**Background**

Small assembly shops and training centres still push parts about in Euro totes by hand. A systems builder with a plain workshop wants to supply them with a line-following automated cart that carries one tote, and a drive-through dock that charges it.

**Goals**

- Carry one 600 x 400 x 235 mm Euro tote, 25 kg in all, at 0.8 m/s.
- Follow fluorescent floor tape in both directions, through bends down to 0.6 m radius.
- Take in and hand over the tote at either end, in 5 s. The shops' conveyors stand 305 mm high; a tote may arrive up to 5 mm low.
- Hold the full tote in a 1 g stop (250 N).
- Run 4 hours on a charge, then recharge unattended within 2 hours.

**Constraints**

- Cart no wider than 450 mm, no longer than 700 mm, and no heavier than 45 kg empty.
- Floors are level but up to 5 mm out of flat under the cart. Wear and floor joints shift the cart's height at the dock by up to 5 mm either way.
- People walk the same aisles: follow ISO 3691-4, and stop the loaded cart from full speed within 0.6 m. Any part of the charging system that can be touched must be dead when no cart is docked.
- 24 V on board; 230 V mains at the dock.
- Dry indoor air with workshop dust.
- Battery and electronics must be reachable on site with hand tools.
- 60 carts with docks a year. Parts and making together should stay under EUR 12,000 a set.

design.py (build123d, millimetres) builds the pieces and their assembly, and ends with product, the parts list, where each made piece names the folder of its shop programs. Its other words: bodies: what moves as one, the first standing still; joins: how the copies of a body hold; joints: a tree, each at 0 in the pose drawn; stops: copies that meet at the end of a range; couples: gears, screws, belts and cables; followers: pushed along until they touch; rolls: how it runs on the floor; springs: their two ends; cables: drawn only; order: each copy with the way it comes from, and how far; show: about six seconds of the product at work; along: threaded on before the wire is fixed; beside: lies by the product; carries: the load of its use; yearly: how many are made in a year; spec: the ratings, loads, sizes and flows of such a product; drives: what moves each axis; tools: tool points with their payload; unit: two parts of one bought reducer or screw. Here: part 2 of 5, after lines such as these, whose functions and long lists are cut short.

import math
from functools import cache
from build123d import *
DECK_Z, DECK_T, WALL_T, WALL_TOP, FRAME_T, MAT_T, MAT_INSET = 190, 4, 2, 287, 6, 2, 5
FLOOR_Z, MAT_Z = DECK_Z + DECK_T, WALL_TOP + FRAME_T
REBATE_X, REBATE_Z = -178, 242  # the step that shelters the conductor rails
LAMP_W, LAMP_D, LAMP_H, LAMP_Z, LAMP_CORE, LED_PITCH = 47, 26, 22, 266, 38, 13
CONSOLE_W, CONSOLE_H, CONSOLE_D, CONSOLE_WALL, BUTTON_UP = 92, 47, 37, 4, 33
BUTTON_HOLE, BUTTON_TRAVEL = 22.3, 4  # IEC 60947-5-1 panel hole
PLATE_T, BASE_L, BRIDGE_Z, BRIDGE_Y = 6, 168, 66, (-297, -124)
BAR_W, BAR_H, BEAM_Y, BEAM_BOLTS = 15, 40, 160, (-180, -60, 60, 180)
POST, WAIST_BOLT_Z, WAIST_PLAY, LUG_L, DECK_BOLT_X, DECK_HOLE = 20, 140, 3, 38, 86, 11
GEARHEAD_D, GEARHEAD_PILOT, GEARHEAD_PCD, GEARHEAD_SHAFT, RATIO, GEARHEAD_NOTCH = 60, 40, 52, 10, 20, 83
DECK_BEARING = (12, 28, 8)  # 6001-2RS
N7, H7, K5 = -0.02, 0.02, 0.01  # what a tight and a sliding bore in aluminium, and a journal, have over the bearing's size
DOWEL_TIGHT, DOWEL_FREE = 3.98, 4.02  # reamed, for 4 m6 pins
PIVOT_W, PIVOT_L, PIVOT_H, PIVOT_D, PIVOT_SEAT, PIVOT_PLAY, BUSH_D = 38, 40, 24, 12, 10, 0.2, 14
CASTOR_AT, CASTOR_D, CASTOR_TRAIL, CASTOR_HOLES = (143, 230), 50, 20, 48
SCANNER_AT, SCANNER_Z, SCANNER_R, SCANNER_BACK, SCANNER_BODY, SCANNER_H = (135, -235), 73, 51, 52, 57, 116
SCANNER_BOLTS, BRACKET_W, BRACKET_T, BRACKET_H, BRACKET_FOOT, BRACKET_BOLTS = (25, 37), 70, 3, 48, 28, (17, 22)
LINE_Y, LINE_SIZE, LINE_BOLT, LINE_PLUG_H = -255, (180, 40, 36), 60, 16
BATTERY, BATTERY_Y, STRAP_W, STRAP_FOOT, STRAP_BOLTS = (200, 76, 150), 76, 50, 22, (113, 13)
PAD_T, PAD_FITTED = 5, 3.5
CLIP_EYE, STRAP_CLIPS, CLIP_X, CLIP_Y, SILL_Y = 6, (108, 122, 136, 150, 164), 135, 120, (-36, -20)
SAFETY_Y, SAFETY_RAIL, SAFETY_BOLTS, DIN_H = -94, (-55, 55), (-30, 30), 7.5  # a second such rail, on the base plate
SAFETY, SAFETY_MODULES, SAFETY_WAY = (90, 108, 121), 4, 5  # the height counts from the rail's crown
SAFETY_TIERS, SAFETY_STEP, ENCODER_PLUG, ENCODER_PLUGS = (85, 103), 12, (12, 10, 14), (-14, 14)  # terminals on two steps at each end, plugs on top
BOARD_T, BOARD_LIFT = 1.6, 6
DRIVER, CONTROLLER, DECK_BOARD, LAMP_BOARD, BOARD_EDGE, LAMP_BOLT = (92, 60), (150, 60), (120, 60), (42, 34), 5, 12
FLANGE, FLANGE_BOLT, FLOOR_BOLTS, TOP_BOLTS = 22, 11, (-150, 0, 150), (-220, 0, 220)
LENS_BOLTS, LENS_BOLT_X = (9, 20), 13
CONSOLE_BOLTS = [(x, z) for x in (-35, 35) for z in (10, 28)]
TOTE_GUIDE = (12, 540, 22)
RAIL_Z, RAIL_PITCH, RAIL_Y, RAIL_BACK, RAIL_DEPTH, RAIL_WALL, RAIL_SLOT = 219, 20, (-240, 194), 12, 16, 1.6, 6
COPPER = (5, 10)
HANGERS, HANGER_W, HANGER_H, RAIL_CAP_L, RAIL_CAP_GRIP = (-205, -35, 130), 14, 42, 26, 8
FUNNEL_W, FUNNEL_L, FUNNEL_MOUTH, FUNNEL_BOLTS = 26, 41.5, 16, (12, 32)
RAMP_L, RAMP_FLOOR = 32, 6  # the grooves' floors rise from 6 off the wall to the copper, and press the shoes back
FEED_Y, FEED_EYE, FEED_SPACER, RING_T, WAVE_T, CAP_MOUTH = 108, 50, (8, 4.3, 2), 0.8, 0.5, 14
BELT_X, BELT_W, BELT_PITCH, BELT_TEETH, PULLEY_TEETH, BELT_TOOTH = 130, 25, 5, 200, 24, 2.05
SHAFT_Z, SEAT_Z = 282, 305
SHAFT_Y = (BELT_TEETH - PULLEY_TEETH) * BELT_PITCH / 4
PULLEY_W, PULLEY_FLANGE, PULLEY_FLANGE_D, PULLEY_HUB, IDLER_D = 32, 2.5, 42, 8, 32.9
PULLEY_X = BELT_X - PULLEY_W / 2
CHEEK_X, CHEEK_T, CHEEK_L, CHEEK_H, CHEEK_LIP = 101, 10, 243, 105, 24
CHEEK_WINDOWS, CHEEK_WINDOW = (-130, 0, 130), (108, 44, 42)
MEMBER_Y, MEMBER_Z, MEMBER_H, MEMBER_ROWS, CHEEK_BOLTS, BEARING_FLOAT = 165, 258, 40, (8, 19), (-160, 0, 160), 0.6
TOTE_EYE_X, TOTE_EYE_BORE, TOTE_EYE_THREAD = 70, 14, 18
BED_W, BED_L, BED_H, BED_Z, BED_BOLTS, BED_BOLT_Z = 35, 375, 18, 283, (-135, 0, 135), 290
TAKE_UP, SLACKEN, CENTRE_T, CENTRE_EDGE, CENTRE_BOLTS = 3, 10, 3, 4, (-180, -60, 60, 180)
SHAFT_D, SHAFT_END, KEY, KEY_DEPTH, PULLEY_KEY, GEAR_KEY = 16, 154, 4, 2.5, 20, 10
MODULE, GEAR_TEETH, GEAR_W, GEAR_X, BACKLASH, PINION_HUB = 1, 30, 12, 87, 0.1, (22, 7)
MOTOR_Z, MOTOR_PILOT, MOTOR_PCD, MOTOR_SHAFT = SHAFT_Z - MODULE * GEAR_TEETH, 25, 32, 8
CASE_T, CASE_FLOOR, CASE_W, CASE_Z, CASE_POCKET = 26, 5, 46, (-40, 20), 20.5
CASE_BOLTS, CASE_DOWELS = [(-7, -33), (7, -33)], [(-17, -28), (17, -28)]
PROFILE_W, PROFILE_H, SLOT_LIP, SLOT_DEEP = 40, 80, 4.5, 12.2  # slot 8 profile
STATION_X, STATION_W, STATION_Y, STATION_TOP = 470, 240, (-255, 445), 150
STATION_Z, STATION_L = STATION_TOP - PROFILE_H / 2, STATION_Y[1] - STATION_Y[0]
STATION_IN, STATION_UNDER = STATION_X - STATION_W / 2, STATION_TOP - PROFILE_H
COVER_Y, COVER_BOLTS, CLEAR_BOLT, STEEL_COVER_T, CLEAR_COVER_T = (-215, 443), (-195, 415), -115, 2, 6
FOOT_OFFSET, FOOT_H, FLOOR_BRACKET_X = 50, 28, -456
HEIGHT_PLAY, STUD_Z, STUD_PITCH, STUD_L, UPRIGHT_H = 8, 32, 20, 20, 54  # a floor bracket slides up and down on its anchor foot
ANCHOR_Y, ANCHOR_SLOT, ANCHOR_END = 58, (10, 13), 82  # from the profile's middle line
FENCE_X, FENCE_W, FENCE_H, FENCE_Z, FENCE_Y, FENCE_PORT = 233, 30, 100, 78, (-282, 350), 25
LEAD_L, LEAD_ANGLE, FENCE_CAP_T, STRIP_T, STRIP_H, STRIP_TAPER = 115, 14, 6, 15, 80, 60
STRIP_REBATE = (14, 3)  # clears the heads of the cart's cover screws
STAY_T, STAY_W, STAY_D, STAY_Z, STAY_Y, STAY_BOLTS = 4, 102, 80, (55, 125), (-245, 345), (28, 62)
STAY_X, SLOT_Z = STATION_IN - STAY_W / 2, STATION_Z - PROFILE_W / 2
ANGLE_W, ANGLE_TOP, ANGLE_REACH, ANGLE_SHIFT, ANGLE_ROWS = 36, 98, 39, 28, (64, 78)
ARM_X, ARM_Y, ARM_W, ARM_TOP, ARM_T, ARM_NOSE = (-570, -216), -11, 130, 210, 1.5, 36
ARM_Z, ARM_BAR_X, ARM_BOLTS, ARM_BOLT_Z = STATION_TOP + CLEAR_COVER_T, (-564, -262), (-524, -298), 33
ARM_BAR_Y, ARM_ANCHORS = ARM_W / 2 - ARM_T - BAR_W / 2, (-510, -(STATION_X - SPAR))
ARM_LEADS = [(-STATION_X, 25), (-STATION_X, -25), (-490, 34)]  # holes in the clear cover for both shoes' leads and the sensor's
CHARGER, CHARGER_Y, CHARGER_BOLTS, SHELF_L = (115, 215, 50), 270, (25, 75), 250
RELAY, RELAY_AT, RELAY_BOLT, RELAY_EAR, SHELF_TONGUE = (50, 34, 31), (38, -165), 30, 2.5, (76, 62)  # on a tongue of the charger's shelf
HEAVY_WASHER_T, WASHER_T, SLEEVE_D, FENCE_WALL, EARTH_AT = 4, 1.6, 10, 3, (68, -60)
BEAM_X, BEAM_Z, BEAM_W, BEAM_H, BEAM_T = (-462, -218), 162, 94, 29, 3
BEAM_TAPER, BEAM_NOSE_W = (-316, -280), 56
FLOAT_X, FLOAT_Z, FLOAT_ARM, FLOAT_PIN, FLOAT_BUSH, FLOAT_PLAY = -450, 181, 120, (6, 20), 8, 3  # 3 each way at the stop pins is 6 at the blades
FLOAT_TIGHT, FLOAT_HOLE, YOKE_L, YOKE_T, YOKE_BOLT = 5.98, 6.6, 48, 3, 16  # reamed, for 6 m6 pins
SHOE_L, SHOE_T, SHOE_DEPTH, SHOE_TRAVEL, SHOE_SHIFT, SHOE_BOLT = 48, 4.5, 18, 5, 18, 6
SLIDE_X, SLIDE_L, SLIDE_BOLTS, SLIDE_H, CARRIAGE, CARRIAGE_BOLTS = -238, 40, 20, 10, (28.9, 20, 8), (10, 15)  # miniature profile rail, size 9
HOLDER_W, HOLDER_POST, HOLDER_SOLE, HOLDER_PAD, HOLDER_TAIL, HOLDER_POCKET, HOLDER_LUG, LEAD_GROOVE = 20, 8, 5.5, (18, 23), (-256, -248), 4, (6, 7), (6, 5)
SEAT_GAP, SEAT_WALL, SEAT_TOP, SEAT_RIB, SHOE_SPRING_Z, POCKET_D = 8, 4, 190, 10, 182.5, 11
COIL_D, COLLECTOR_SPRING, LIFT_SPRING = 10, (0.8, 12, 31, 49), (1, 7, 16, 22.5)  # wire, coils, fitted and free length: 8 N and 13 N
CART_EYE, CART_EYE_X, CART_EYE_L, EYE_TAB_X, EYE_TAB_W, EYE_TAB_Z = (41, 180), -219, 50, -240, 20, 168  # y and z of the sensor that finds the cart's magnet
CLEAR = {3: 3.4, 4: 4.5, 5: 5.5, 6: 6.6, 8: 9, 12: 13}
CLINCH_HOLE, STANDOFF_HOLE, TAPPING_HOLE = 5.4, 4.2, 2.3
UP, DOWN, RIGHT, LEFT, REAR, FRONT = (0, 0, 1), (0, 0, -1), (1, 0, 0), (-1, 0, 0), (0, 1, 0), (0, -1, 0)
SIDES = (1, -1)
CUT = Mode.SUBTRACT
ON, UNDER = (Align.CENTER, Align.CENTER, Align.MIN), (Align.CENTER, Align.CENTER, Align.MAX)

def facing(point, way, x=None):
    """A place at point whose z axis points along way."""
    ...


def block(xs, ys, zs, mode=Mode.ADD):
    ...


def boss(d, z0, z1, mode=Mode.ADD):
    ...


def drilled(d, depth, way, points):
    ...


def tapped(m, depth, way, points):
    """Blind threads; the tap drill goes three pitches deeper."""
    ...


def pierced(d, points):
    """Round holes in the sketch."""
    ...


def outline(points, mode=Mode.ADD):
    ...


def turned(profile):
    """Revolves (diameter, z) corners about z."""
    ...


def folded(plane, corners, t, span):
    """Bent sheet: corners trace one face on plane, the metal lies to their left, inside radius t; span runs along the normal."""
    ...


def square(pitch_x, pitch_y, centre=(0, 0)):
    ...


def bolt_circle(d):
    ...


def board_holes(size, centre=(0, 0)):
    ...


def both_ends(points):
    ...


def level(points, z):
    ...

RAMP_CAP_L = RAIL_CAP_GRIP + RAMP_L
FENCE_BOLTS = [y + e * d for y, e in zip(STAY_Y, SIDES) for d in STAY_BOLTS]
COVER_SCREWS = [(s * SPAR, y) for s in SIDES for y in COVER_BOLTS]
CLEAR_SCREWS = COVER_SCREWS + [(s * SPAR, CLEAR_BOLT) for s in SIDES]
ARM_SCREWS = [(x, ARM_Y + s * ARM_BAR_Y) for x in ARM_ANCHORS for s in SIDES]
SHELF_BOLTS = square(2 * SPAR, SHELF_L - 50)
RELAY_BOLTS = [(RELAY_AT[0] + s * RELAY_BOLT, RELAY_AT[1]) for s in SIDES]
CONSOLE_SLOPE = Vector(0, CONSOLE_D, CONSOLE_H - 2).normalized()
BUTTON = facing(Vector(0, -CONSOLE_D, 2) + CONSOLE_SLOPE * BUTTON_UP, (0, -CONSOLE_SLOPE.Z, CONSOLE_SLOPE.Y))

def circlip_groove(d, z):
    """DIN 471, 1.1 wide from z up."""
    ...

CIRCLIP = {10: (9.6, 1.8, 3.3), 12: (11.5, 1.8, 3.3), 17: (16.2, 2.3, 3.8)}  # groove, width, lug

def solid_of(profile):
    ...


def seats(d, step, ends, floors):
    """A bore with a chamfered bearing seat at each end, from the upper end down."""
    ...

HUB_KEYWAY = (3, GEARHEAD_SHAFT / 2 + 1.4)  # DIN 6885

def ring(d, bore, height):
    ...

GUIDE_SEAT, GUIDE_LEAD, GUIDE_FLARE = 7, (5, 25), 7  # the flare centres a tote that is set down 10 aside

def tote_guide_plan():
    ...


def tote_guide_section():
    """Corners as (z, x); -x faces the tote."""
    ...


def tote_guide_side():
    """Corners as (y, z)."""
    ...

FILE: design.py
def make_tote_guide():
    with BuildPart() as guide:
        with BuildSketch(Plane.ZX):
            outline(tote_guide_section())
        extrude(amount=TOTE_GUIDE[1] / 2, both=True)
        with BuildSketch():
            outline(tote_guide_plan())
        extrude(amount=TOTE_GUIDE[2], mode=Mode.INTERSECT)
        with BuildSketch(Plane.YZ):
            outline(tote_guide_side())
        extrude(amount=TOTE_GUIDE[0] / 2, both=True, mode=Mode.INTERSECT)
        with Locations(*[(0, y, TOTE_GUIDE[2]) for y in TOP_BOLTS]):
            CounterBoreHole(CLEAR[4] / 2, 4, TOTE_GUIDE[2] - GUIDE_SEAT)
    return guide.part


def make_console():
    """Origin on the recess's floor at its back wall."""
    with BuildPart() as console:
        with BuildSketch(Plane.YZ):
            outline([(0, 0), (0, CONSOLE_H), (-CONSOLE_D, 2), (-CONSOLE_D, 0)])
        extrude(amount=CONSOLE_W / 2, both=True)
        with BuildSketch(Plane.YZ):
            drop = CONSOLE_WALL / CONSOLE_SLOPE.Y
            outline([(0, 0), (0, CONSOLE_H - drop), ((drop - CONSOLE_H) * CONSOLE_SLOPE.Y / CONSOLE_SLOPE.Z, 0)])
        extrude(amount=CONSOLE_W / 2 - 16, both=True, mode=CUT)
        with Locations(BUTTON):
            Cylinder(BUTTON_HOLE / 2, 4 * CONSOLE_WALL, mode=CUT)
        drilled(TAPPING_HOLE, 9, FRONT, [(x, 0, z) for x, z in CONSOLE_BOLTS])
    return console.part


LENS_W, LENS_BAND, LED_X = LAMP_W - 0.3, LAMP_H - 0.6, -25
LENS_CORE = (-2 * WALL_T - 0.2, WALL_T + 0.3)  # how far the hidden part stands back from the side and the end


def make_lamp_lens():
    """Origin at the deck's corner, level with the LEDs; turned over it serves the other corner."""
    with BuildPart() as lens:
        block((-LENS_W, 0), (0, LAMP_D), (-LENS_BAND / 2, LENS_BAND / 2))
        block((-LENS_W, LENS_CORE[0]), (LENS_CORE[1], LAMP_D), (-LAMP_CORE / 2, LAMP_CORE / 2))
        drilled(6.5, 18, FRONT, [(LED_X + k * LED_PITCH, LAMP_D, 0) for k in (-1, 0, 1)])
        tapped(3, 8, FRONT, [(LED_X, LAMP_D, s * LAMP_BOLT) for s in SIDES])
        for s in SIDES:
            tapped(3, 7, (0, 0, -s), [(-LENS_BOLT_X, y, s * LAMP_CORE / 2) for y in LENS_BOLTS])
    return lens.part


def board(size, holes):
    with BuildPart() as bare:
        with BuildSketch():
            Rectangle(*size)
            pierced(3.2, holes)
        extrude(amount=BOARD_T)
    return bare.part


def make_driver_board():
    return board(DRIVER, board_holes(DRIVER))


def make_controller_board():
    return board(CONTROLLER, board_holes(CONTROLLER))


def make_deck_board():
    return board(DECK_BOARD, board_holes(DECK_BOARD))


def make_lamp_board():
    return board(LAMP_BOARD, [(0, s * LAMP_BOLT) for s in SIDES])


# ---- Conductor rails: x points away from the deck, y is up, z runs along the rail
def sheath_section(play=0.0):
    """Outside of a rail's sheath; its back lies on x = 0."""
    head, neck, step = COPPER[1] / 2 + 0.1 + RAIL_WALL + play, RAIL_SLOT / 2 + RAIL_WALL + play, COPPER[0] + 0.2 + 2 * RAIL_WALL + play
    half = [(-play, head), (step, head), (step, neck), (RAIL_DEPTH, neck)]
    return half + [(x, -y) for x, y in half[::-1]]


def sheath_profile():
    outside = sheath_section()
    inner = [(RAIL_DEPTH, RAIL_SLOT / 2), (RAIL_WALL + COPPER[0] + 0.2, RAIL_SLOT / 2), (RAIL_WALL + COPPER[0] + 0.2, COPPER[1] / 2 + 0.1), (RAIL_WALL, COPPER[1] / 2 + 0.1)]
    return outside[:4] + inner + [(x, -y) for x, y in inner[::-1]] + outside[4:]


RAIL_L, FEED_AT = RAIL_Y[1] - RAIL_Y[0], FEED_Y - RAIL_Y[0]
SHOE_X = RAIL_BACK + RAIL_WALL + COPPER[0]  # the copper's face, from the wall


def make_rail_sheath():
    with BuildPart() as sheath:
        with BuildSketch():
            outline(sheath_profile())
        extrude(amount=RAIL_L)
        drilled(FEED_SPACER[0] + 0.5, RAIL_WALL, RIGHT, [(0, 0, FEED_AT)])
    return sheath.part


def make_rail_conductor():
    with BuildPart() as bar:
        Box(*COPPER, RAIL_L, align=ON)
        drilled(4, COPPER[0], RIGHT, [(-COPPER[0] / 2, 0, FEED_AT)])
    return bar.part


def rail_holder(length, grip):
    """A comb on the wall x = 0; the rails enter it by grip from its upper end."""
    block((0, RAIL_BACK + RAIL_DEPTH), (-HANGER_H / 2, HANGER_H / 2), (-length / 2, length / 2))
    for s in SIDES:
        with BuildSketch(Plane.XY.offset(length / 2)) as seat:
            outline([(x + RAIL_BACK, y + s * RAIL_PITCH / 2) for x, y in sheath_section(0.2)])
        extrude(seat.sketch, -grip, mode=CUT)
    drilled(TAPPING_HOLE, 9, RIGHT, [(0, s * RAIL_PITCH / 2, 0) for s in SIDES])


def make_rail_hanger():
    with BuildPart() as hanger:
        rail_holder(HANGER_W, HANGER_W)
    return hanger.part


GROOVE_FLOOR = SHOE_X - 0.5


def groove_section(z, floor, width, y):
    with BuildSketch(Plane.XY.offset(z)) as groove:
        with Locations((floor, y)):
            Rectangle(RAIL_BACK + RAIL_DEPTH + 1 - floor, width, align=(Align.MIN, Align.CENTER))
    return groove.sketch


def shoe_grooves(z, length):
    for s in SIDES:
        extrude(groove_section(z, GROOVE_FLOOR, RAIL_SLOT, s * RAIL_PITCH / 2), length, mode=CUT)


def shoe_ramps(z, mouth):
    """Lead-ins from z upward, which narrow to the rails' slots while their floors rise to the copper."""
    for y in (s * RAIL_PITCH / 2 for s in SIDES):
        loft([groove_section(z, RAMP_FLOOR, mouth, y), groove_section(z + RAMP_L, GROOVE_FLOOR, RAIL_SLOT, y)], ruled=True, mode=CUT)


def make_rail_cap():
    """Between the funnel and the rails; the shoes run through."""
    with BuildPart() as cap:
        rail_holder(RAIL_CAP_L, RAIL_CAP_GRIP)
        shoe_grooves(-RAIL_CAP_L / 2, RAIL_CAP_L)
    return cap.part


def make_ramp_cap():
    """Ends the rails at the rear, and leads the shoes in when the cart backs into the dock."""
    with BuildPart() as cap:
        rail_holder(RAMP_CAP_L, RAIL_CAP_GRIP)
        shoe_ramps(-RAMP_CAP_L / 2, CAP_MOUTH)
    return cap.part


def make_entry_funnel():
    """Leads the collector's shoes into the rails; its mouth lies on z = 0."""
    with BuildPart() as funnel:
        block((0, FUNNEL_W), (DECK_Z - RAIL_Z, HANGER_H / 2), (0, FUNNEL_L))
        shoe_ramps(0, FUNNEL_MOUTH)
        shoe_grooves(RAMP_L, FUNNEL_L - RAMP_L)
        drilled(TAPPING_HOLE, 9, RIGHT, [(0, 0, z) for z in FUNNEL_BOLTS])
    return funnel.part


# ---- Conveyor
CHEEK_SEATS = {True: (DECK_BEARING[1] + N7, DECK_BEARING[2]), False: (DECK_BEARING[1] + H7, DECK_BEARING[2] + BEARING_FLOAT)}  # the motor's side locates the shaft, the other floats


def cheek(driven):
    """Side plate of the conveyor: x along the cart, y up from the deck plate, z outward"""
    axis, motor = SHAFT_Z - FLOOR_Z, MOTOR_Z - FLOOR_Z
    with BuildPart() as plate:
        with BuildSketch():
            with Locations((0, CHEEK_H / 2)):
                Rectangle(2 * CHEEK_L, CHEEK_H)
            with Locations(*[(x, CHEEK_WINDOW[2]) for x in CHEEK_WINDOWS]):
                RectangleRounded(*CHEEK_WINDOW[:2], 10, mode=CUT)
            with Locations(((SLACKEN - TAKE_UP) / 2 - SHAFT_Y, axis)):
                SlotCenterToCenter(SLACKEN + TAKE_UP, DECK_BEARING[0] + 0.2, mode=CUT)
            pierced(CHEEK_LIP, [(SHAFT_Y, axis)])
            pierced(CLEAR[5], [(s * MEMBER_Y, MEMBER_Z + z - FLOOR_Z) for s in SIDES for z in MEMBER_ROWS])
            pierced(CLEAR[5], [(x, BED_BOLT_Z - FLOOR_Z) for x in BED_BOLTS])
            if driven:
                pierced(5, [(SHAFT_Y + x, motor + y) for x, y in CASE_BOLTS])
                pierced(DOWEL_TIGHT, [(SHAFT_Y + x, motor + y) for x, y in CASE_DOWELS])
        extrude(amount=CHEEK_T)
        drilled(*CHEEK_SEATS[driven], UP, [(SHAFT_Y, axis, 0)])
        chamfer([e for e in plate.edges().filter_by(GeomType.CIRCLE).group_by(Axis.Z)[0] if abs(e.radius - DECK_BEARING[1] / 2) < 0.1], 0.3)
        tapped(5, 10, REAR, [(x, 0, CHEEK_T / 2) for x in CHEEK_BOLTS])
        tapped(3, 8, FRONT, [(x, CHEEK_H, CENTRE_EDGE) for x in CENTRE_BOLTS])
        drilled(CLEAR[4], CHEEK_L - SHAFT_Y, RIGHT, [(-CHEEK_L, axis, CHEEK_T / 2)])
    return plate.part


def make_motor_cheek():
    return cheek(True)


def make_plain_cheek():
    with BuildPart() as plate:
        add(mirror(cheek(False), Plane.YZ, mode=Mode.PRIVATE))
    return plate.part


def make_cross_member():
    """Ties the cheeks, and holds a tote sensor on M12 x 1"""
    with BuildPart() as bar:
        Box(2 * CHEEK_X, POST, MEMBER_H, align=ON)
        drilled(12, TOTE_EYE_THREAD, UP, [(TOTE_EYE_X, 0, 0)])
        drilled(TOTE_EYE_BORE, MEMBER_H - TOTE_EYE_THREAD, DOWN, [(TOTE_EYE_X, 0, MEMBER_H)])
        chamfer(bar.edges().filter_by(GeomType.CIRCLE).group_by(Axis.Z)[-1], 0.3)
        for s in SIDES:
            tapped(5, 12, (-s, 0, 0), [(s * CHEEK_X, 0, z) for z in MEMBER_ROWS])
    return bar.part


BED_GROOVE, BED_FLOOR = BELT_W + 2, SHAFT_Z + IDLER_D / 2 - BED_Z
BED_MID = BELT_X - CHEEK_X - CHEEK_T


def make_belt_bed():
    """Carries a belt's upper run; x points away from the cheek"""
    with BuildPart() as bed:
        block((0, BED_W), (-BED_L / 2, BED_L / 2), (0, BED_H))
        block((BED_MID - BED_GROOVE / 2, BED_MID + BED_GROOVE / 2), (-BED_L / 2, BED_L / 2), (BED_FLOOR, BED_H), CUT)
        tapped(5, 17, RIGHT, [(0, y, BED_BOLT_Z - BED_Z) for y in BED_BOLTS])
    return bed.part


SHAFT_SHOULDERS = (-CHEEK_X, GEAR_X)
KEYSEATS = [(BELT_X, PULLEY_KEY), (-BELT_X, PULLEY_KEY), (GEAR_X + GEAR_W / 2, GEAR_KEY)]


def shaft_end(s, shoulder):
    return [(DECK_BEARING[0] - 1, s * SHAFT_END), (DECK_BEARING[0] + K5, s * (SHAFT_END - 0.8)), (DECK_BEARING[0] + K5, shoulder), (SHAFT_D, shoulder)]


def make_belt_shaft():
    """Keyseats to DIN 6885 face +x"""
    with BuildPart() as shaft:
        turned(solid_of(shaft_end(1, SHAFT_SHOULDERS[1]) + shaft_end(-1, SHAFT_SHOULDERS[0])[::-1]))
        with BuildSketch(Plane.YZ.offset(DECK_BEARING[0] / 2 - KEY_DEPTH)):
            for z, length in KEYSEATS:
                with Locations((0, z)):
                    SlotOverall(length, KEY, rotation=90)
        extrude(amount=KEY_DEPTH, mode=CUT)
    return shaft.part


def gear_teeth():
    """Sketches a 20 degree involute wheel with a tooth on +x."""
    pitch = MODULE * GEAR_TEETH / 2
    base, tip, root = pitch * math.cos(math.radians(20)), pitch + MODULE, pitch - 1.25 * MODULE
    involute = lambda r: math.tan(math.acos(base / r)) - math.acos(base / r)
    half = lambda r: (math.pi * MODULE / 2 - BACKLASH) / (2 * pitch) + involute(pitch) - involute(max(r, base))
    with BuildLine() as rim:
        for k in range(GEAR_TEETH):
            at = lambda r, s, k=k: Vector(r, 0).rotate(Axis.Z, math.degrees(2 * math.pi * k / GEAR_TEETH + s * half(r)))
            for s in SIDES:
                Line(at(root, s), at(base, s))
                ThreePointArc(at(base, s), at(pitch, s), at(tip, s))
            Line(at(tip, -1), at(tip, 1))
            Line(at(root, 1), at(root, -1, k + 1))
    make_face(rim.edges())


GEAR_BORE, GEAR_KEYWAY, KEYWAY_W = DECK_BEARING[0] + 0.03, DECK_BEARING[0] / 2 + 1.8, KEY + 0.05  # DIN 6885, D10


def make_shaft_gear():
    with BuildPart() as gear:
        with BuildSketch():
            gear_teeth()
            Circle(GEAR_BORE / 2, mode=CUT)
            Rectangle(GEAR_KEYWAY, KEYWAY_W, align=(Align.MIN, Align.CENTER), mode=CUT)
        extrude(amount=GEAR_W)
    return gear.part


PINION_BORE, PINION_KEYWAY = MOTOR_SHAFT + 0.02, (3.05, MOTOR_SHAFT / 2 + 1.4)  # DIN 6885, D10


def make_motor_gear():
    """Keyed to the motor's shaft; a set screw bears on the key"""
    with BuildPart() as gear:
        with BuildSketch():
            gear_teeth()
        extrude(amount=GEAR_W)
        boss(PINION_HUB[0], -PINION_HUB[1], 0)
        boss(PINION_BORE, -PINION_HUB[1], GEAR_W, CUT)
        block((0, PINION_KEYWAY[1]), (-PINION_KEYWAY[0] / 2, PINION_KEYWAY[0] / 2), (-PINION_HUB[1], GEAR_W), CUT)
        drilled(4, PINION_HUB[0] / 2, LEFT, [(PINION_HUB[0] / 2, 0, -PINION_HUB[1] / 2)])
    return gear.part


def make_gear_case():
    """Carries the deck motor and guards its gear; origin on the motor's face"""
    with BuildPart() as case:
        with BuildSketch():
            with Locations((0, sum(CASE_Z) / 2)):
                RectangleRounded(CASE_W, CASE_Z[1] - CASE_Z[0], 2)
            pierced(MOTOR_PILOT, [(0, 0)])
            pierced(CLEAR[4], bolt_circle(MOTOR_PCD))
            pierced(CLEAR[5], CASE_BOLTS)
        extrude(amount=CASE_T)
        with BuildSketch(Plane.XY.offset(CASE_FLOOR)):
            with Locations((0, CASE_POCKET)):
                SlotCenterToCenter(2 * CASE_POCKET, 2 * CASE_POCKET, rotation=90)
        extrude(amount=CASE_T, mode=CUT)
        drilled(DOWEL_FREE, 8, DOWN, level(CASE_DOWELS, CASE_T))
    return case.part


IDLER_OUTSIDE = [(PULLEY_FLANGE_D, 0), (PULLEY_FLANGE_D, PULLEY_FLANGE), (IDLER_D, PULLEY_FLANGE), (IDLER_D, PULLEY_W - PULLEY_FLANGE), (PULLEY_FLANGE_D, PULLEY_W - PULLEY_FLANGE), (PULLEY_FLANGE_D, PULLEY_W)]
IDLER_BORE = seats(DECK_BEARING[1] + N7, CHEEK_LIP, (0, PULLEY_W), (DECK_BEARING[2], PULLEY_W - DECK_BEARING[2]))


def make_idler():
    with BuildPart() as idler:
        turned(IDLER_OUTSIDE + IDLER_BORE)
    return idler.part


AXLE_SEAT = PULLEY_X - CHEEK_X - CHEEK_T
AXLE_TIP, AXLE_STUD = AXLE_SEAT + PULLEY_W + 3.5, -CHEEK_T - 12
AXLE_JOURNAL = [(DECK_BEARING[0] - 1, AXLE_TIP), (DECK_BEARING[0] + K5, AXLE_TIP - 0.8), (DECK_BEARING[0] + K5, AXLE_SEAT), (16, AXLE_SEAT), (16, AXLE_SEAT - 1), (20, AXLE_SEAT - 1)]
AXLE_SPIGOT = [(8, AXLE_STUD), (10, AXLE_STUD + 1), (10, 0.5 - CHEEK_T), (DECK_BEARING[0], 0.5 - CHEEK_T), (DECK_BEARING[0], 0), (20, 0)]
AXLE_RELIEF = (8, 3)


def make_idler_axle():
    """Drawn along the cheek's slot by a screw, then clamped by an M10 nut"""
    with BuildPart() as axle:
        turned(solid_of(AXLE_JOURNAL + AXLE_SPIGOT[::-1]))
        circlip_groove(DECK_BEARING[0], AXLE_SEAT + PULLEY_W)
        with BuildSketch(Plane.XY.offset(0.5 - CHEEK_T)):
            Circle(6)
            Circle(AXLE_RELIEF[0] / 2, mode=CUT)
        extrude(amount=-AXLE_RELIEF[1], mode=CUT)
        drilled(4, 2 * DECK_BEARING[0], RIGHT, [(-DECK_BEARING[0], 0, -CHEEK_T / 2)])
    return axle.part


# ---- Dock: profiles run along z, y is up
def profile_section():
    """Outline and hollows of the 40 x 80 profile with six 8 mm slots."""
    w, h = PROFILE_W / 2, PROFILE_H / 2
    half = [(4.1, 0), (4.1, SLOT_LIP), (10, SLOT_LIP), (10, 7), (4.8, SLOT_DEEP)]
    slot = [(-u, d) for u, d in half] + half[::-1]
    flank = [(w - 1.5, -h), (w, 1.5 - h), *[(w - d, c + u) for c in (-w, w) for u, d in slot], (w, h - 1.5), (w - 1.5, h), *[(-u, h - d) for u, d in slot]]
    quarter = [(17.5, 8), (11.5, 8), (6, 13.5)]
    middle = quarter + [(-x, y) for x, y in quarter[::-1]]
    corners = [[(x + u, y + v) for u, v in ((2.5, 2.5), (-2.5, 2.5), (-2.5, -2.5), (2.5, -2.5))] for x, y in square(PROFILE_W - 10, PROFILE_H - 10)]
    return both_ends(flank), [both_ends(middle), *corners]


PROFILE_CORES, CORE_HOLE = [(0, s * PROFILE_W / 2) for s in SIDES], 6.8


def extruded(section, ports, port_d, length):
    with BuildSketch() as face:
        outline(section[0])
        for hollow in section[1]:
            outline(hollow, CUT)
        pierced(port_d, ports)
    extrude(face.sketch, length)


SPAR_BOLTS = [(y, z) for _, y in PROFILE_CORES for z in (PROFILE_W / 2, STATION_L - PROFILE_W / 2)]
TIE_L = STATION_W - 2 * PROFILE_W
TIE_FEET = (TIE_L / 2, TIE_L / 2 + FOOT_OFFSET)


def make_station_spar():
    with BuildPart() as spar:
        extruded(profile_section(), PROFILE_CORES, CORE_HOLE, STATION_L)
        drilled(CLEAR[8], PROFILE_W, LEFT, [(PROFILE_W / 2, y, z) for y, z in SPAR_BOLTS])
        drilled(14, SLOT_DEEP, LEFT, [(PROFILE_W / 2, y, z) for y, z in SPAR_BOLTS])
    return spar.part


def make_station_tie():
    with BuildPart() as tie:
        extruded(profile_section(), PROFILE_CORES, CORE_HOLE, TIE_L)
        drilled(8, 20, UP, level(PROFILE_CORES, 0))
        drilled(8, 20, DOWN, level(PROFILE_CORES, TIE_L))
        drilled(12, 34, REAR, [(0, -PROFILE_H / 2, z) for z in TIE_FEET])
    return tie.part


def make_stay_buttress():
    with BuildPart() as stub:
        extruded(profile_section(), PROFILE_CORES, CORE_HOLE, PROFILE_W)
        drilled(CLEAR[6], PROFILE_W, LEFT, [(PROFILE_W / 2, PROFILE_W / 2, PROFILE_W / 2)])
    return stub.part


def fence_section():
    """A 30 x 100 box with a screw port in each of its two webs."""
    w, h, inner = FENCE_W / 2, FENCE_H / 2, FENCE_W / 2 - FENCE_WALL
    web = lambda s: [(inner, FENCE_PORT + s * 1.5), (6, FENCE_PORT + s * 1.5), (3, FENCE_PORT + s * 5), (-3, FENCE_PORT + s * 5), (-6, FENCE_PORT + s * 1.5), (-inner, FENCE_PORT + s * 1.5)]
    end = web(1) + [(-inner, h - FENCE_WALL), (inner, h - FENCE_WALL)]
    return both_ends([(w - 1.5, -h), (w, 1.5 - h), (w, h - 1.5), (w - 1.5, h)]), [both_ends(web(-1)), end, [(-x, -y) for x, y in end]]


FENCE_PORTS, PORT_HOLE, FENCE_L = [(0, s * FENCE_PORT) for s in SIDES], 4.2, FENCE_Y[1] - FENCE_Y[0]
FENCE_HOLES = [(s * (SLOT_Z - FENCE_Z), y - FENCE_Y[0]) for s in SIDES for y in FENCE_BOLTS]  # two rows: turned over it serves the other side


def fence(length):
    """Square and tapped at z = 0, mitred at length."""
    extruded(fence_section(), FENCE_PORTS, PORT_HOLE, length + FENCE_W)
    split(bisect_by=Plane((0, 0, length), REAR, (-math.sin(math.radians(LEAD_ANGLE / 2)), 0, -math.cos(math.radians(LEAD_ANGLE / 2)))))
    drilled(5, 12, UP, level(FENCE_PORTS, 0))


def make_guide_rail():
    with BuildPart() as rail:
        fence(FENCE_L)
        drilled(CLEAR[6], FENCE_W, LEFT, [(FENCE_W / 2, y, z) for y, z in FENCE_HOLES])
        drilled(SLEEVE_D + 0.2, FENCE_WALL, RIGHT, [(-FENCE_W / 2, y, z) for y, z in FENCE_HOLES])  # sleeves pass here and clamp the far wall
    return rail.part


def make_lead_in_rail():
    with BuildPart() as rail:
        fence(LEAD_L)
    return rail.part


def make_guide_cap():
    """The rail's top and bottom walls stay bright beside it."""
    with BuildPart() as cap:
        with BuildSketch():
            RectangleRounded(FENCE_W, FENCE_H - 2 * FENCE_WALL, 2)
            pierced(CLEAR[5], FENCE_PORTS)
        extrude(amount=FENCE_CAP_T)
    return cap.part


STRIP_SEAT, STRIP_TIP, STRIP_SINK = 5, 3, 13
SLEEVE_L = FENCE_W - FENCE_WALL + STRIP_SEAT
STRIP_HOLES = [(y - FENCE_Y[0], s * (SLOT_Z - FENCE_Z)) for s in SIDES for y in FENCE_BOLTS]


def strip_side():
    return [(0, 0), (FENCE_L - 3, 0), (FENCE_L - 3, STRIP_TIP / 2), (FENCE_L - 25, STRIP_T), (STRIP_TAPER - 10, STRIP_T), (0, STRIP_TIP)]


def make_guide_strip():
    """The black face of a guide rail; z points at the cart."""
    with BuildPart() as strip:
        with BuildSketch(Plane.XZ):
            outline(strip_side())
        extrude(amount=STRIP_H / 2, both=True)
        for s in SIDES:  # along both edges: turned over it serves the other side
            block((0, FENCE_L), (s * (STRIP_H / 2 - STRIP_REBATE[0]), s * STRIP_H / 2), (STRIP_T - STRIP_REBATE[1], STRIP_T), CUT)
        with Locations(*level(STRIP_HOLES, STRIP_T)):
            CounterBoreHole(SLEEVE_D / 2 + 0.1, STRIP_SINK / 2, STRIP_T - STRIP_SEAT)
    return strip.part


def make_stay():
    """Holds a guide rail off its frame; origin on the floor under the middle of its face."""
    low, top = STAY_Z
    half, flap = STAY_W / 2, STAY_W / 2 - 2 * STAY_T - 2
    with BuildPart() as stay:
        folded(Plane.XY, [(-half, STAY_D), (-half, 0), (half, 0), (half, STAY_D)], STAY_T, (low, top - 2 * STAY_T - 2))
        folded(Plane.YZ, [(STAY_D, top), (0, top), (0, low)], STAY_T, (-flap, flap))
        drilled(CLEAR[6], STAY_W, RIGHT, [(-half, y, SLOT_Z) for y in STAY_BOLTS])
        drilled(CLEAR[5], STAY_T, REAR, [(k * ANGLE_SHIFT, 0, z) for k in (-1, 0, 1) for z in ANGLE_ROWS])
    return stay.part

def make_foot_angle():
    with BuildPart() as angle:
        folded(Plane.YZ, [(0, STAY_Z[0]), (0, ANGLE_TOP), (-ANGLE_REACH - ANGLE_W / 2, ANGLE_TOP)], STAY_T, (-ANGLE_W / 2, ANGLE_W / 2))
        drilled(CLEAR[5], STAY_T, FRONT, [(0, 0, z) for z in ANGLE_ROWS])
        drilled(CLEAR[12], STAY_T, DOWN, [(0, -ANGLE_REACH, ANGLE_TOP)])
    return angle.part


BRACKET_STUDS = [(s * STUD_PITCH / 2, STUD_Z) for s in SIDES]


def make_floor_bracket():
    """Hangs from the profile, two to a station, and ends above the floor; origin on the floor under the profile's middle line."""
    face = -PROFILE_W / 2 - STAY_T
    with BuildPart() as bracket:
        folded(Plane.YZ, [(PROFILE_W / 2, STATION_UNDER), (face, STATION_UNDER), (face, HEIGHT_PLAY)], STAY_T, (-PROFILE_W / 2, PROFILE_W / 2))
        drilled(CLEAR[6], STAY_T, DOWN, [(0, 0, STATION_UNDER)])
        drilled(6, STAY_T, REAR, [(x, face, z) for x, z in BRACKET_STUDS])
    return bracket.part


def make_anchor_foot():
    """Reaches out from under the profile, so the site's M12 anchor is drilled through it from above; the studs' nuts are tightened once the station is level"""
    back = -PROFILE_W / 2
    with BuildPart() as foot:
        folded(Plane.YZ, [(back, UPRIGHT_H), (back, 0), (ANCHOR_END, 0)], STAY_T, (-PROFILE_W / 2, PROFILE_W / 2))
        with BuildSketch(Plane.XZ.offset(-back)):
            with Locations(*BRACKET_STUDS):
                SlotCenterToCenter(2 * HEIGHT_PLAY, CLEAR[6], rotation=90)
        extrude(amount=-STAY_T, mode=CUT)
        with BuildSketch():
            with Locations((0, ANCHOR_Y)):
                SlotCenterToCenter(*ANCHOR_SLOT, rotation=90)
        extrude(amount=STAY_T, mode=CUT)
    return foot.part


def station_cover(t, holes):
    with BuildPart() as cover:
        with BuildSketch():
            with Locations((0, sum(COVER_Y) / 2)):
                RectangleRounded(STATION_W - 4, COVER_Y[1] - COVER_Y[0], 3)
            pierced(CLEAR[6], holes)
        extrude(amount=t)
    return cover.part


def make_steel_cover():
    return station_cover(STEEL_COVER_T, COVER_SCREWS)


def make_clear_cover():
    return station_cover(CLEAR_COVER_T, CLEAR_SCREWS + [(x + STATION_X, y) for x, y in ARM_SCREWS] + [(x + STATION_X, y + ARM_Y) for x, y in ARM_LEADS])


def make_charger_shelf():
    """Its tongue carries the dock's relay"""
    with BuildPart() as shelf:
        with BuildSketch() as plan:
            Rectangle(STATION_W - 16, SHELF_L)
            with Locations((RELAY_AT[0], -SHELF_L / 2)):
                Rectangle(*SHELF_TONGUE, align=(Align.CENTER, Align.MAX))
            fillet(plan.vertices(), 4)
            pierced(CLEAR[6], SHELF_BOLTS)
            pierced(CLEAR[4], square(2 * CHARGER_BOLTS[0], 2 * CHARGER_BOLTS[1]) + [EARTH_AT] + RELAY_BOLTS)
        extrude(amount=WALL_T)
    return shelf.part


YOKE_X, YOKE_Z, WEB_TOP = FLOAT_X + FLOAT_ARM, ARM_Z + BAR_H, BEAM_Z + BEAM_T
FLOAT_PINS, YOKE_BOLTS = (FLOAT_X, YOKE_X), [YOKE_X + s * YOKE_BOLT for s in SIDES]
FLOAT_SWING = round(math.degrees(FLOAT_PLAY / FLOAT_ARM), 1)


def make_arm_bar():
    """Carries the collector out over the guide rail"""
    with BuildPart() as bar:
        block(ARM_BAR_X, (-BAR_W / 2, BAR_W / 2), (0, BAR_H))
        drilled(CLEAR[6], BAR_H, UP, [(x, 0, 0) for x in ARM_ANCHORS])
        drilled(5, BAR_W, REAR, [(x, -BAR_W / 2, ARM_BOLT_Z) for x in ARM_BOLTS])
        drilled(FLOAT_TIGHT, BAR_W, REAR, [(x, -BAR_W / 2, FLOAT_Z - ARM_Z) for x in FLOAT_PINS])
        tapped(5, 10, DOWN, [(x, 0, BAR_H) for x in YOKE_BOLTS])
    return bar.part


SHOES = [(-s * SHOE_SHIFT, RAIL_Z + s * RAIL_PITCH / 2) for s in SIDES]  # y from the arm's middle, and z
POST_FACE = REBATE_X - SHOE_X - SHOE_DEPTH
SHOE_BACK, HOLDER_Z = POST_FACE - HOLDER_POST, WEB_TOP + SLIDE_H
SHOE_BOLTS = [(POST_FACE - HOLDER_POST / 2, s * SHOE_BOLT) for s in SIDES]
SLIDE_SCREWS = [(SLIDE_X + s * SLIDE_BOLTS / 2, y) for y, _ in SHOES for s in SIDES]
LUG_MID, SEAT_FACE = HOLDER_TAIL[1], HOLDER_TAIL[0] - SEAT_GAP
SHOE_SPRING_X = HOLDER_TAIL[0] + HOLDER_POCKET - COLLECTOR_SPRING[2]
SEAT_SCREWS = [(x, 0) for x in (SHOE_SPRING_X + SEAT_WALL, LUG_MID)]


def make_float_beam():
    """Swings on two pins between the bars, so the shoes follow the rails in height; two more pins in wide holes end its swing. In the cart's x and heights"""
    half, flat, nose = BEAM_W / 2, BEAM_W / 2 - 2 * BEAM_T - 1, BEAM_NOSE_W / 2
    side = [(BEAM_TAPER[0], flat), (BEAM_TAPER[1], nose), (BEAM_X[1], nose)]
    with BuildPart() as beam:
        folded(Plane.YZ, [(-half, BEAM_Z + BEAM_H), (-half, BEAM_Z), (half, BEAM_Z), (half, BEAM_Z + BEAM_H)], BEAM_T, (BEAM_X[0], BEAM_TAPER[0]))
        with BuildSketch(Plane.XY.offset(BEAM_Z)) as tongue:
            outline(side + [(x, -y) for x, y in side[::-1]])
            fillet(tongue.vertices().group_by(Axis.X)[-1], 3)
        extrude(amount=BEAM_T)
        drilled(FLOAT_BUSH, BEAM_W, REAR, [(FLOAT_X, -half, FLOAT_Z)])
        drilled(FLOAT_PIN[0] + 2 * FLOAT_PLAY, BEAM_W, REAR, [(YOKE_X, -half, FLOAT_Z)])
        drilled(FLOAT_HOLE, BEAM_T, UP, [(YOKE_X, 0, BEAM_Z)])
        drilled(CLEAR[4], BEAM_T, UP, level(SLIDE_SCREWS, BEAM_Z))
        drilled(CLEAR[3], BEAM_T, UP, level(SEAT_SCREWS, BEAM_Z))
    return beam.part


def make_float_yoke():
    """Ties the bars and holds the screw of the two springs that centre the beam; its tab carries the cart sensor"""
    (y, z), top = CART_EYE, YOKE_Z + YOKE_T
    with BuildPart() as yoke:
        with BuildSketch(Plane.XY.offset(YOKE_Z)):
            with Locations((YOKE_X, 0)):
                RectangleRounded(YOKE_L, 2 * ARM_BAR_Y + BAR_W - 2, 3)
        extrude(amount=YOKE_T)
        folded(Plane.XZ, [(EYE_TAB_X, EYE_TAB_Z), (EYE_TAB_X, top), (YOKE_X, top)], YOKE_T, (-y - EYE_TAB_W / 2, EYE_TAB_W / 2 - y))
        drilled(CLEAR[5], YOKE_T, DOWN, [(x, s * ARM_BAR_Y, top) for x in YOKE_BOLTS for s in SIDES])
        drilled(5, YOKE_T, DOWN, [(YOKE_X, 0, top)])
        drilled(12.4, YOKE_T, LEFT, [(EYE_TAB_X, y, z)])
    return yoke.part


def shoe_holder(y, z):
    """Rides on a ball slide, which can't cock under the blade's drag, and insulates the shoe; its lug ends the travel. In the cart's x and heights"""
    half, top, inward = HOLDER_W / 2, z - SHOE_T / 2, -math.copysign(1, y)
    with BuildPart() as holder:
        block((HOLDER_TAIL[0], POST_FACE), (-half, half), (HOLDER_Z, HOLDER_Z + HOLDER_SOLE))
        block((SHOE_BACK, POST_FACE), (-half, half), (HOLDER_Z, top))
        fillet([e for e in holder.edges().filter_by(Axis.Y) if (e.center() - (SHOE_BACK, 0, HOLDER_Z + HOLDER_SOLE)).length < 0.01], 6)
        with Locations((SLIDE_X, 0, HOLDER_Z)):
            Box(*HOLDER_PAD, HOLDER_SOLE, align=ON)
        block(HOLDER_TAIL, (-half, half), (HOLDER_Z, SEAT_TOP))
        block([LUG_MID + s * HOLDER_LUG[0] / 2 for s in SIDES], (0, inward * (half + HOLDER_LUG[1])), (HOLDER_Z, HOLDER_Z + HOLDER_SOLE))
        block((SHOE_BACK, SHOE_BACK + LEAD_GROOVE[0]), (-LEAD_GROOVE[1] / 2, LEAD_GROOVE[1] / 2), (SEAT_TOP, top), CUT)
        drilled(POCKET_D, HOLDER_POCKET, RIGHT, [(HOLDER_TAIL[0], 0, SHOE_SPRING_Z)])
        drilled(CLEAR[3], HOLDER_SOLE, UP, level(square(*CARRIAGE_BOLTS, (SLIDE_X, 0)), HOLDER_Z))
        drilled(TAPPING_HOLE, 11, DOWN, level(SHOE_BOLTS, top))
    return holder.part


def make_upper_holder():
    return shoe_holder(*SHOES[0])


def make_lower_holder():
    return shoe_holder(*SHOES[1])


def make_spring_seat():
    """Guides both shoes' springs; the notch in its rib stops the holders' lugs each way"""
    reach = HOLDER_LUG[0] / 2 + SHOE_TRAVEL
    with BuildPart() as seat:
        block((SHOE_SPRING_X - SEAT_WALL, SEAT_FACE), (1 - BEAM_NOSE_W / 2, BEAM_NOSE_W / 2 - 1), (WEB_TOP, SEAT_TOP))
        block((SEAT_FACE, LUG_MID + reach + 2 * SEAT_WALL), (-SEAT_RIB / 2, SEAT_RIB / 2), (WEB_TOP, HOLDER_Z + HOLDER_SOLE))
        block((LUG_MID - reach, LUG_MID + reach), (-SEAT_RIB / 2, SEAT_RIB / 2), (HOLDER_Z - 0.6, SEAT_TOP), CUT)
        drilled(POCKET_D, SEAT_FACE - SHOE_SPRING_X, RIGHT, [(SHOE_SPRING_X, y, SHOE_SPRING_Z) for y, _ in SHOES])
        drilled(TAPPING_HOLE, 7.5, UP, level(SEAT_SCREWS, WEB_TOP))
    return seat.part


def coil(wire, _, fitted, __):
    return ring(COIL_D, COIL_D - 2 * wire, fitted)


def make_collector_spring():
    return coil(*COLLECTOR_SPRING)  # behind each shoe, and over the beam


def make_lift_spring():
    return coil(*LIFT_SPRING)  # under the beam, whose weight it carries too; the nut under it sets the blades' height


def make_arm_cover():
    """Polished hood over the collector; z = 0 is the clear cover's top."""
    half, top = ARM_W / 2, ARM_TOP - ARM_Z
    back, nose = ARM_X
    flap = half - 2 * ARM_T - 1
    with BuildPart() as cover:
        folded(Plane.YZ, [(half, 0), (half, top), (-half, top), (-half, 0)], ARM_T, (back + 2 * ARM_T + 1, nose))
        with BuildSketch(Plane.XZ):
            with BuildLine():
                FilletPolyline((nose - ARM_NOSE, 14), (nose, 14), (nose, top - 8), radius=22)
                Polyline((nose, top - 8), (nose + 5, top - 8), (nose + 5, 0), (nose - ARM_NOSE, 0), (nose - ARM_NOSE, 14))
            make_face()
        extrude(amount=half, both=True, mode=CUT)
        folded(Plane.XZ, [(back + 20, top), (back, top), (back, 0)], ARM_T, (-flap, flap))
        drilled(CLEAR[5], ARM_W, REAR, [(x, -half, ARM_BOLT_Z) for x in ARM_BOLTS])
        with BuildSketch(Plane.XY.offset(top)):  # the shoes' holders give way into this notch
            with Locations((nose, 0)):
                RectangleRounded(2 * (nose - SHOE_BACK + SHOE_TRAVEL + 3), 2 * SHOE_SHIFT + HOLDER_W + 8, 2)
        extrude(amount=-ARM_T, mode=CUT)
    return cover.part


# ---- Bought: fasteners and bearings
def hex_socket(af, top, depth):
    with BuildSketch(Plane.XY.offset(top)) as socket:
        RegularPolygon(af / 2, 6, major_radius=False)
    extrude(socket.sketch, -depth, mode=CUT)


@cache
def make_screw(standard, m, length):
    """Origin on the face that bears; the shank points to -z."""
    tip = [(m, 0.12 * m - length), (0.76 * m, -length), (0, -length)]
    with BuildPart() as screw:
        if standard == "ISO4762":
            d, key = {3: (5.5, 2.5), 4: (7, 3), 5: (8.5, 4), 6: (10, 5), 8: (13, 6)}[m]
            turned([(0, m), (d - 0.2 * m, m), (d, 0.9 * m), (d, 0), (m, 0), *tip])
            hex_socket(key, m, 0.55 * m)
        elif standard == "ISO7380":
            d, key = {3: (5.7, 2), 4: (7.6, 2.5), 5: (9.5, 3), 6: (10.5, 4)}[m]
            turned([(0, 0.55 * m), (0.5 * d, 0.55 * m), (0.82 * d, 0.33 * m), (d, 0.08 * m), (d, 0), (m, 0), *tip])
            hex_socket(key, 0.55 * m, 0.33 * m)
        elif standard == "ISO10642":
            turned([(0, 0), (2.24 * m, 0), (m, -0.62 * m), *tip])
            hex_socket({3: 2, 4: 2.5}[m], 0, 0.4 * m)
        elif standard == "ISO4017":
            turned([(0, 0), (m, 0), *tip])
            with BuildSketch():
                RegularPolygon({4: 7, 5: 8}[m] / 2, 6, major_radius=False)
            extrude(amount=0.7 * m)
        elif standard == "ISO4026":
            turned([(0, 0), (m, 0), *tip])
            hex_socket(m / 2, 0, m / 2)
        else:  # pan-head tapping screw
            turned([(0, 2.2), (4, 2.2), (5.6, 1.4), (5.6, 0), (m, 0), *tip])
    return screw.part


@cache
def make_nut(m, af, height):
    with BuildPart() as nut:
        with BuildSketch():
            RegularPolygon(af / 2, 6, major_radius=False)
            Circle(m / 2, mode=CUT)
        extrude(amount=height)
    return nut.part


def make_clinch_nut():
    with BuildPart() as nut:
        turned([(4, -0.9), (CLINCH_HOLE, -0.9), (CLINCH_HOLE, 0), (7.9, 0), (7.9, 2), (4, 2)])
    return nut.part


def make_pillar(height):
    """Hexagon standoff, M4 male below and female above."""
    with BuildPart() as pillar:
        with BuildSketch():
            RegularPolygon(3.5, 6, major_radius=False)
        extrude(amount=height)
        boss(4, -6, 0)
        boss(4, height - 10, height, CUT)
    return pillar.part


def make_dowel(d=4, length=12):
    with BuildPart() as dowel:
        boss(d, 0, length)
        chamfer(dowel.edges().filter_by(GeomType.CIRCLE), d / 10)
    return dowel.part


def make_clinch_stud():
    with BuildPart() as stud:
        boss(6, 0, STUD_L)
        chamfer(stud.edges().sort_by(Axis.Z)[-1], 0.6)
    return stud.part


def make_lock_nut():
    with BuildPart() as nut:
        add(make_nut(5, 8, 4.7))
        turned([(5, 4.7), (7.5, 4.7), (6.4, 6.2), (5, 6.2)])
    return nut.part


def make_key(length):
    with BuildPart() as key:
        with BuildSketch():
            SlotOverall(length, KEY)
        extrude(amount=KEY)
    return key.part


def make_circlip(d):
    groove, width, lug = CIRCLIP[d]
    with BuildPart() as clip:
        with BuildSketch():
            Circle(groove / 2 + width)
            with Locations((0, -groove / 2 - lug / 2 + 1)):
                RectangleRounded(9, lug + 2, 1)
            Circle(groove / 2, mode=CUT)
            Rectangle(2.4, d, align=(Align.CENTER, Align.MAX), mode=CUT)
            pierced(1.5, [(s * 2.8, -groove / 2 - lug / 2) for s in SIDES])
        extrude(amount=1)
    return clip.part


def make_inner_ring(bore, outside, width):
    return ring(bore + 0.32 * (outside - bore), bore, width)


def make_outer_ring(bore, outside, width):
    return ring(outside, bore + 0.32 * (outside - bore) + 0.4, width)


def make_flanged_bush():
    with BuildPart() as bush:
        turned([(PIVOT_D, -11), (BUSH_D - 0.8, -11), (BUSH_D, -10.2), (BUSH_D, 0), (20, 0), (20, 1), (PIVOT_D, 1)])
    return bush.part


def make_float_bush():
    bore = FLOAT_PIN[0] + 0.04  # as pressed in
    with BuildPart() as bush:
        turned([(bore, -3), (FLOAT_BUSH - 0.6, -3), (FLOAT_BUSH, -2.5), (FLOAT_BUSH, 0), (12, 0), (12, 1), (bore, 1)])
    return bush.part


def make_grommet(hole, sheet):
    with BuildPart() as grommet:
        turned([(hole - 5, -2), (hole + 2, -2), (hole + 4, 0), (hole, 0), (hole, sheet), (hole + 5, sheet), (hole + 5, sheet + 2), (hole - 5, sheet + 2)])
    return grommet.part


def make_slot_nut():
    with BuildPart() as nut:
        with BuildSketch(Plane.YZ.offset(-8)):
            half = [(3.9, 1.2), (3.9, 0), (6.75, 0), (6.75, -4), (4.35, -6.4)]
            outline(half + [(-x, y) for x, y in half[::-1]])
        extrude(amount=22)
        boss(6, -7, 2, CUT)
    return nut.part


# ---- Bought: wheel gearmotor, its face on z = 0
GEARHEAD_L, MOTOR_END, BRAKE_END, ENCODER_END = 45, -89, -114, -128


def make_gearhead():
    with BuildPart() as head:
        turned([(15.1, 3), (GEARHEAD_PILOT - 1, 3), (GEARHEAD_PILOT - 0.04, 2.5), (GEARHEAD_PILOT - 0.04, 0), (GEARHEAD_D, 0), (GEARHEAD_D, 2 - GEARHEAD_L), (56, -GEARHEAD_L),
                (6.1, -GEARHEAD_L), (6.1, -40), (44, -40), (44, -12), (15.1, -12)])
        drilled(5, 10, DOWN, level(bolt_circle(GEARHEAD_PCD), 0))
    return head.part


def make_gearhead_shaft():
    with BuildPart() as shaft:
        turned(solid_of([(9, 30), (GEARHEAD_SHAFT, 29.5), (GEARHEAD_SHAFT, 4), (15, 4), (15, -12.1), (43, -12.1), (43, -20)]))
        with BuildSketch(Plane.YZ):
            with Locations((0, 18)):
                SlotOverall(16, HUB_KEYWAY[0] - 0.02, rotation=90)
        extrude(amount=HUB_KEYWAY[1] - 0.2)
    return shaft.part


def make_motor_stator():
    with BuildPart() as stator:
        turned([(6.1, -GEARHEAD_L), (56, -GEARHEAD_L), (56, -51), (54, -51), (54, -83), (56, -83), (56, MOTOR_END), (6.1, MOTOR_END), (6.1, -82.1), (30, -82.1), (30, -51.9), (6.1, -51.9)])
        block((-33, -25), (-8, 8), (-81, -65))  # keyed socket for the phases
    return stator.part


def make_motor_rotor():
    with BuildPart() as rotor:
        turned(solid_of([(10, -20.5), (10, -38), (6, -38), (6, -52), (29, -52), (29, -82), (6, -82), (6, ENCODER_END + 3)]))
    return rotor.part


def make_motor_brake():
    with BuildPart() as brake:
        turned([(6.1, MOTOR_END), (46, MOTOR_END), (46, -93), (40, -93), (40, -97), (46, -97), (46, BRAKE_END), (6.1, BRAKE_END)])
        block((21, 27), (-4, 4), (-110, -102))
    return brake.part


def make_motor_encoder():
    with BuildPart() as encoder:
        turned([(0, ENCODER_END), (34, ENCODER_END), (36, ENCODER_END + 1), (36, BRAKE_END), (6.1, BRAKE_END), (6.1, ENCODER_END + 2), (0, ENCODER_END + 2)])
        for s in SIDES:  # sockets for the driver and for the safety controller
            block((s * 16, s * 24), (-7, 7), (-125, -117))
    return encoder.part


# ---- Bought: castor, hanging under z = 0
CASTOR_AXLE = facing((-CASTOR_TRAIL, 0, CASTOR_D / 2 - BRIDGE_Z), REAR)


def make_castor_plate():
    with BuildPart() as plate:
        with BuildSketch():
            RectangleRounded(60, 60, 5)
            pierced(6.2, square(CASTOR_HOLES, CASTOR_HOLES))
        extrude(amount=-2)
        turned(solid_of([(29, -2), (37, -5.6), (8, -5.6), (8, -12.2), (11.6, -12.2), (7, -14)]))
    return plate.part


def make_castor_fork():
    with BuildPart() as fork:
        folded(Plane.YZ, [(14.5, -60), (14.5, -10), (-14.5, -10), (-14.5, -60)], 2, (-40, 20))
        with BuildSketch(Plane.XZ):
            x, z = -CASTOR_TRAIL, CASTOR_D / 2 - BRIDGE_Z
            outline([(20, -10), (-20, -10), (x - 8, z), (x - 5, z - 7), (x + 4, z - 7), (20, -18)])
        extrude(amount=20, both=True, mode=Mode.INTERSECT)
        turned([(0, -10), (40, -10), (37, -5.8), (0, -5.8)])
        boss(8.2, -13, -5, CUT)
        with Locations(CASTOR_AXLE):
            Cylinder(3, 36)
            with Locations((0, 0, 16.5), (0, 0, -16.5)):
                Cylinder(5, 4)
    return fork.part


def make_castor_wheel():
    with BuildPart() as wheel:
        half = [(6.2, 12.3), (14, 12.3), (14, 5), (34, 5), (36, 10), (44, 10), (CASTOR_D - 1.5, 8.5), (CASTOR_D, 6)]
        turned(half + [(d, -z) for d, z in half[::-1]])
    return wheel.part


# ---- Bought: sensors, supply and controls
def make_scanner_body():
    with BuildPart() as body:
        with BuildSketch():
            Circle(SCANNER_R)
            Rectangle(SCANNER_BACK, 2 * SCANNER_R, align=(Align.MAX, Align.CENTER))
        extrude(amount=SCANNER_BODY)
        fillet(body.edges().group_by(Axis.Z)[-1], 3)
        block((SCANNER_R - 5, SCANNER_R), (-16, 16), (20, 48), CUT)  # display
        drilled(5, 8, RIGHT, [(-SCANNER_BACK, s * SCANNER_BOLTS[0], SCANNER_BOLTS[1]) for s in SIDES])
    return body.part


def make_scanner_hood():
    with BuildPart() as hood:
        turned(solid_of([(88, SCANNER_BODY), (88, 62), (80, 64), (93, 102), (96, 102), (96, SCANNER_H - 3), (90, SCANNER_H)]))
        block((3 - SCANNER_BACK, -30), (-24, 24), (SCANNER_BODY, SCANNER_H - 3))
    return hood.part


def make_scanner_display():
    with BuildPart() as display:
        block((SCANNER_R - 5, SCANNER_R - 2.5), (-15.5, 15.5), (20.5, 47.5))
    return display.part


def make_line_sensor():
    """Looks down through a 168 mm slit"""
    w, d, h = LINE_SIZE
    with BuildPart() as sensor:
        Box(w, d, h, align=UNDER)
        fillet(sensor.edges().filter_by(Axis.X), 3)
        block((6 - w / 2, w / 2 - 6), (-7, 7), (-h, 1.5 - h), CUT)
        boss(12, 0, LINE_PLUG_H)  # M12 plug
        drilled(5, 8, DOWN, [(s * LINE_BOLT, 0, 0) for s in SIDES])
    return sensor.part


def make_battery():
    with BuildPart() as pack:
        Box(*BATTERY, align=ON)
        fillet(pack.edges(), 4)
        block((70, 92), (BATTERY[1] / 2, BATTERY[1] / 2 + 8), (134, 144))  # keyed socket
        block((28, 40), (-BATTERY[1] / 2 - 6, -BATTERY[1] / 2), (136, 142))  # data socket
    return pack.part


def make_battery_pad():
    with BuildPart() as pad:
        Box(160, STRAP_W, PAD_T, align=UNDER)
    return pad.part


def make_cable_clip():
    """The cable snaps in from above and runs along x"""
    with BuildPart() as clip:
        Box(12, 12, 2, align=ON)
        with BuildSketch(Plane.YZ):
            with Locations((0, CLIP_EYE)):
                Circle(4.75)
                Circle(3.25, mode=CUT)
                Rectangle(2.5, 5, align=(Align.CENTER, Align.MIN), mode=CUT)
        extrude(amount=4, both=True)
    return clip.part


def make_din_rail(span, bolts):
    with BuildPart() as rail:
        with BuildSketch(Plane.YZ.offset(span[0])):
            half = [(13.5, 0), (13.5, DIN_H - 1), (17.5, DIN_H - 1), (17.5, DIN_H), (12.5, DIN_H), (12.5, 1)]
            outline(half + [(-x, y) for x, y in half[::-1]])
        extrude(amount=span[1] - span[0])
        drilled(CLEAR[4], 1, UP, [(x, 0, 0) for x in bolts])
    return rail.part


def din_body(width, side):
    """Two sprung claws for the rail, under the given side."""
    half = [(17.6, 7.5), (17.6, 6.4), (16.9, 6.4), (17.9, 4), (19, 4), (19, 14), (20.5, 14), (20.5, 4), *side]
    with BuildSketch(Plane.YZ) as section:
        outline(half + [(-x, y) for x, y in half[::-1]])
    extrude(section.sketch, width / 2 - 0.1, both=True)


def make_din_end_clamp():
    with BuildPart() as clamp:
        din_body(6, [(24, 4), (24, 30), (18, 36)])
    return clamp.part


def make_din_module(width, ways, dome=((24, 52), (24, 72))):
    """So many terminals on each shoulder"""
    with BuildPart() as module:
        din_body(width, [(44, 4), (44, 52), *dome])
        drilled(4, 3, DOWN, [((k - (ways - 1) / 2) * 8, s * 34, 52) for k in range(ways) for s in SIDES])
    return module.part


def safety_way(module, way, tier):
    """A terminal of the safety controller: modules and ways count from the left, tiers 1 and 2 upward at the rear end, -1 and -2 at the front."""
    x = (module - (SAFETY_MODULES - 1) / 2) * SAFETY[0] / SAFETY_MODULES + (way - 1.5) * SAFETY_WAY
    return Vector(x, math.copysign(SAFETY[1] / 2 - (abs(tier) - 0.5) * SAFETY_STEP, tier), DIN_H + SAFETY_TIERS[abs(tier) - 1])


SAFETY_TOP, MONITOR_X = DIN_H + SAFETY[2], SAFETY[0] / 2 * (1 - 1 / SAFETY_MODULES)


def make_safety_controller():
    """Four modules of 22.5 with sixteen terminals each; the last is the speed monitor, with both encoders' plugs on its face"""
    width, end, heights = SAFETY[0], SAFETY[1] / 2, [DIN_H + z for z in (*SAFETY_TIERS, SAFETY[2])]
    with BuildPart() as controller:
        din_body(width, [(end - k * SAFETY_STEP, z) for k, step in enumerate(zip([4, *heights], heights)) for z in step])
        with Locations((0, 0, SAFETY_TOP)):
            with GridLocations(width / SAFETY_MODULES, 0, SAFETY_MODULES - 1, 1):
                Box(0.6, 2 * end, 1, align=UNDER, mode=CUT)
        drilled(3, 3, DOWN, [safety_way(module, way, s * tier) for module in range(SAFETY_MODULES) for way in range(4) for tier in (1, 2) for s in SIDES])
        with Locations(*[(MONITOR_X, y, SAFETY_TOP) for y in ENCODER_PLUGS]):
            Box(*ENCODER_PLUG, align=ON)
    return controller.part
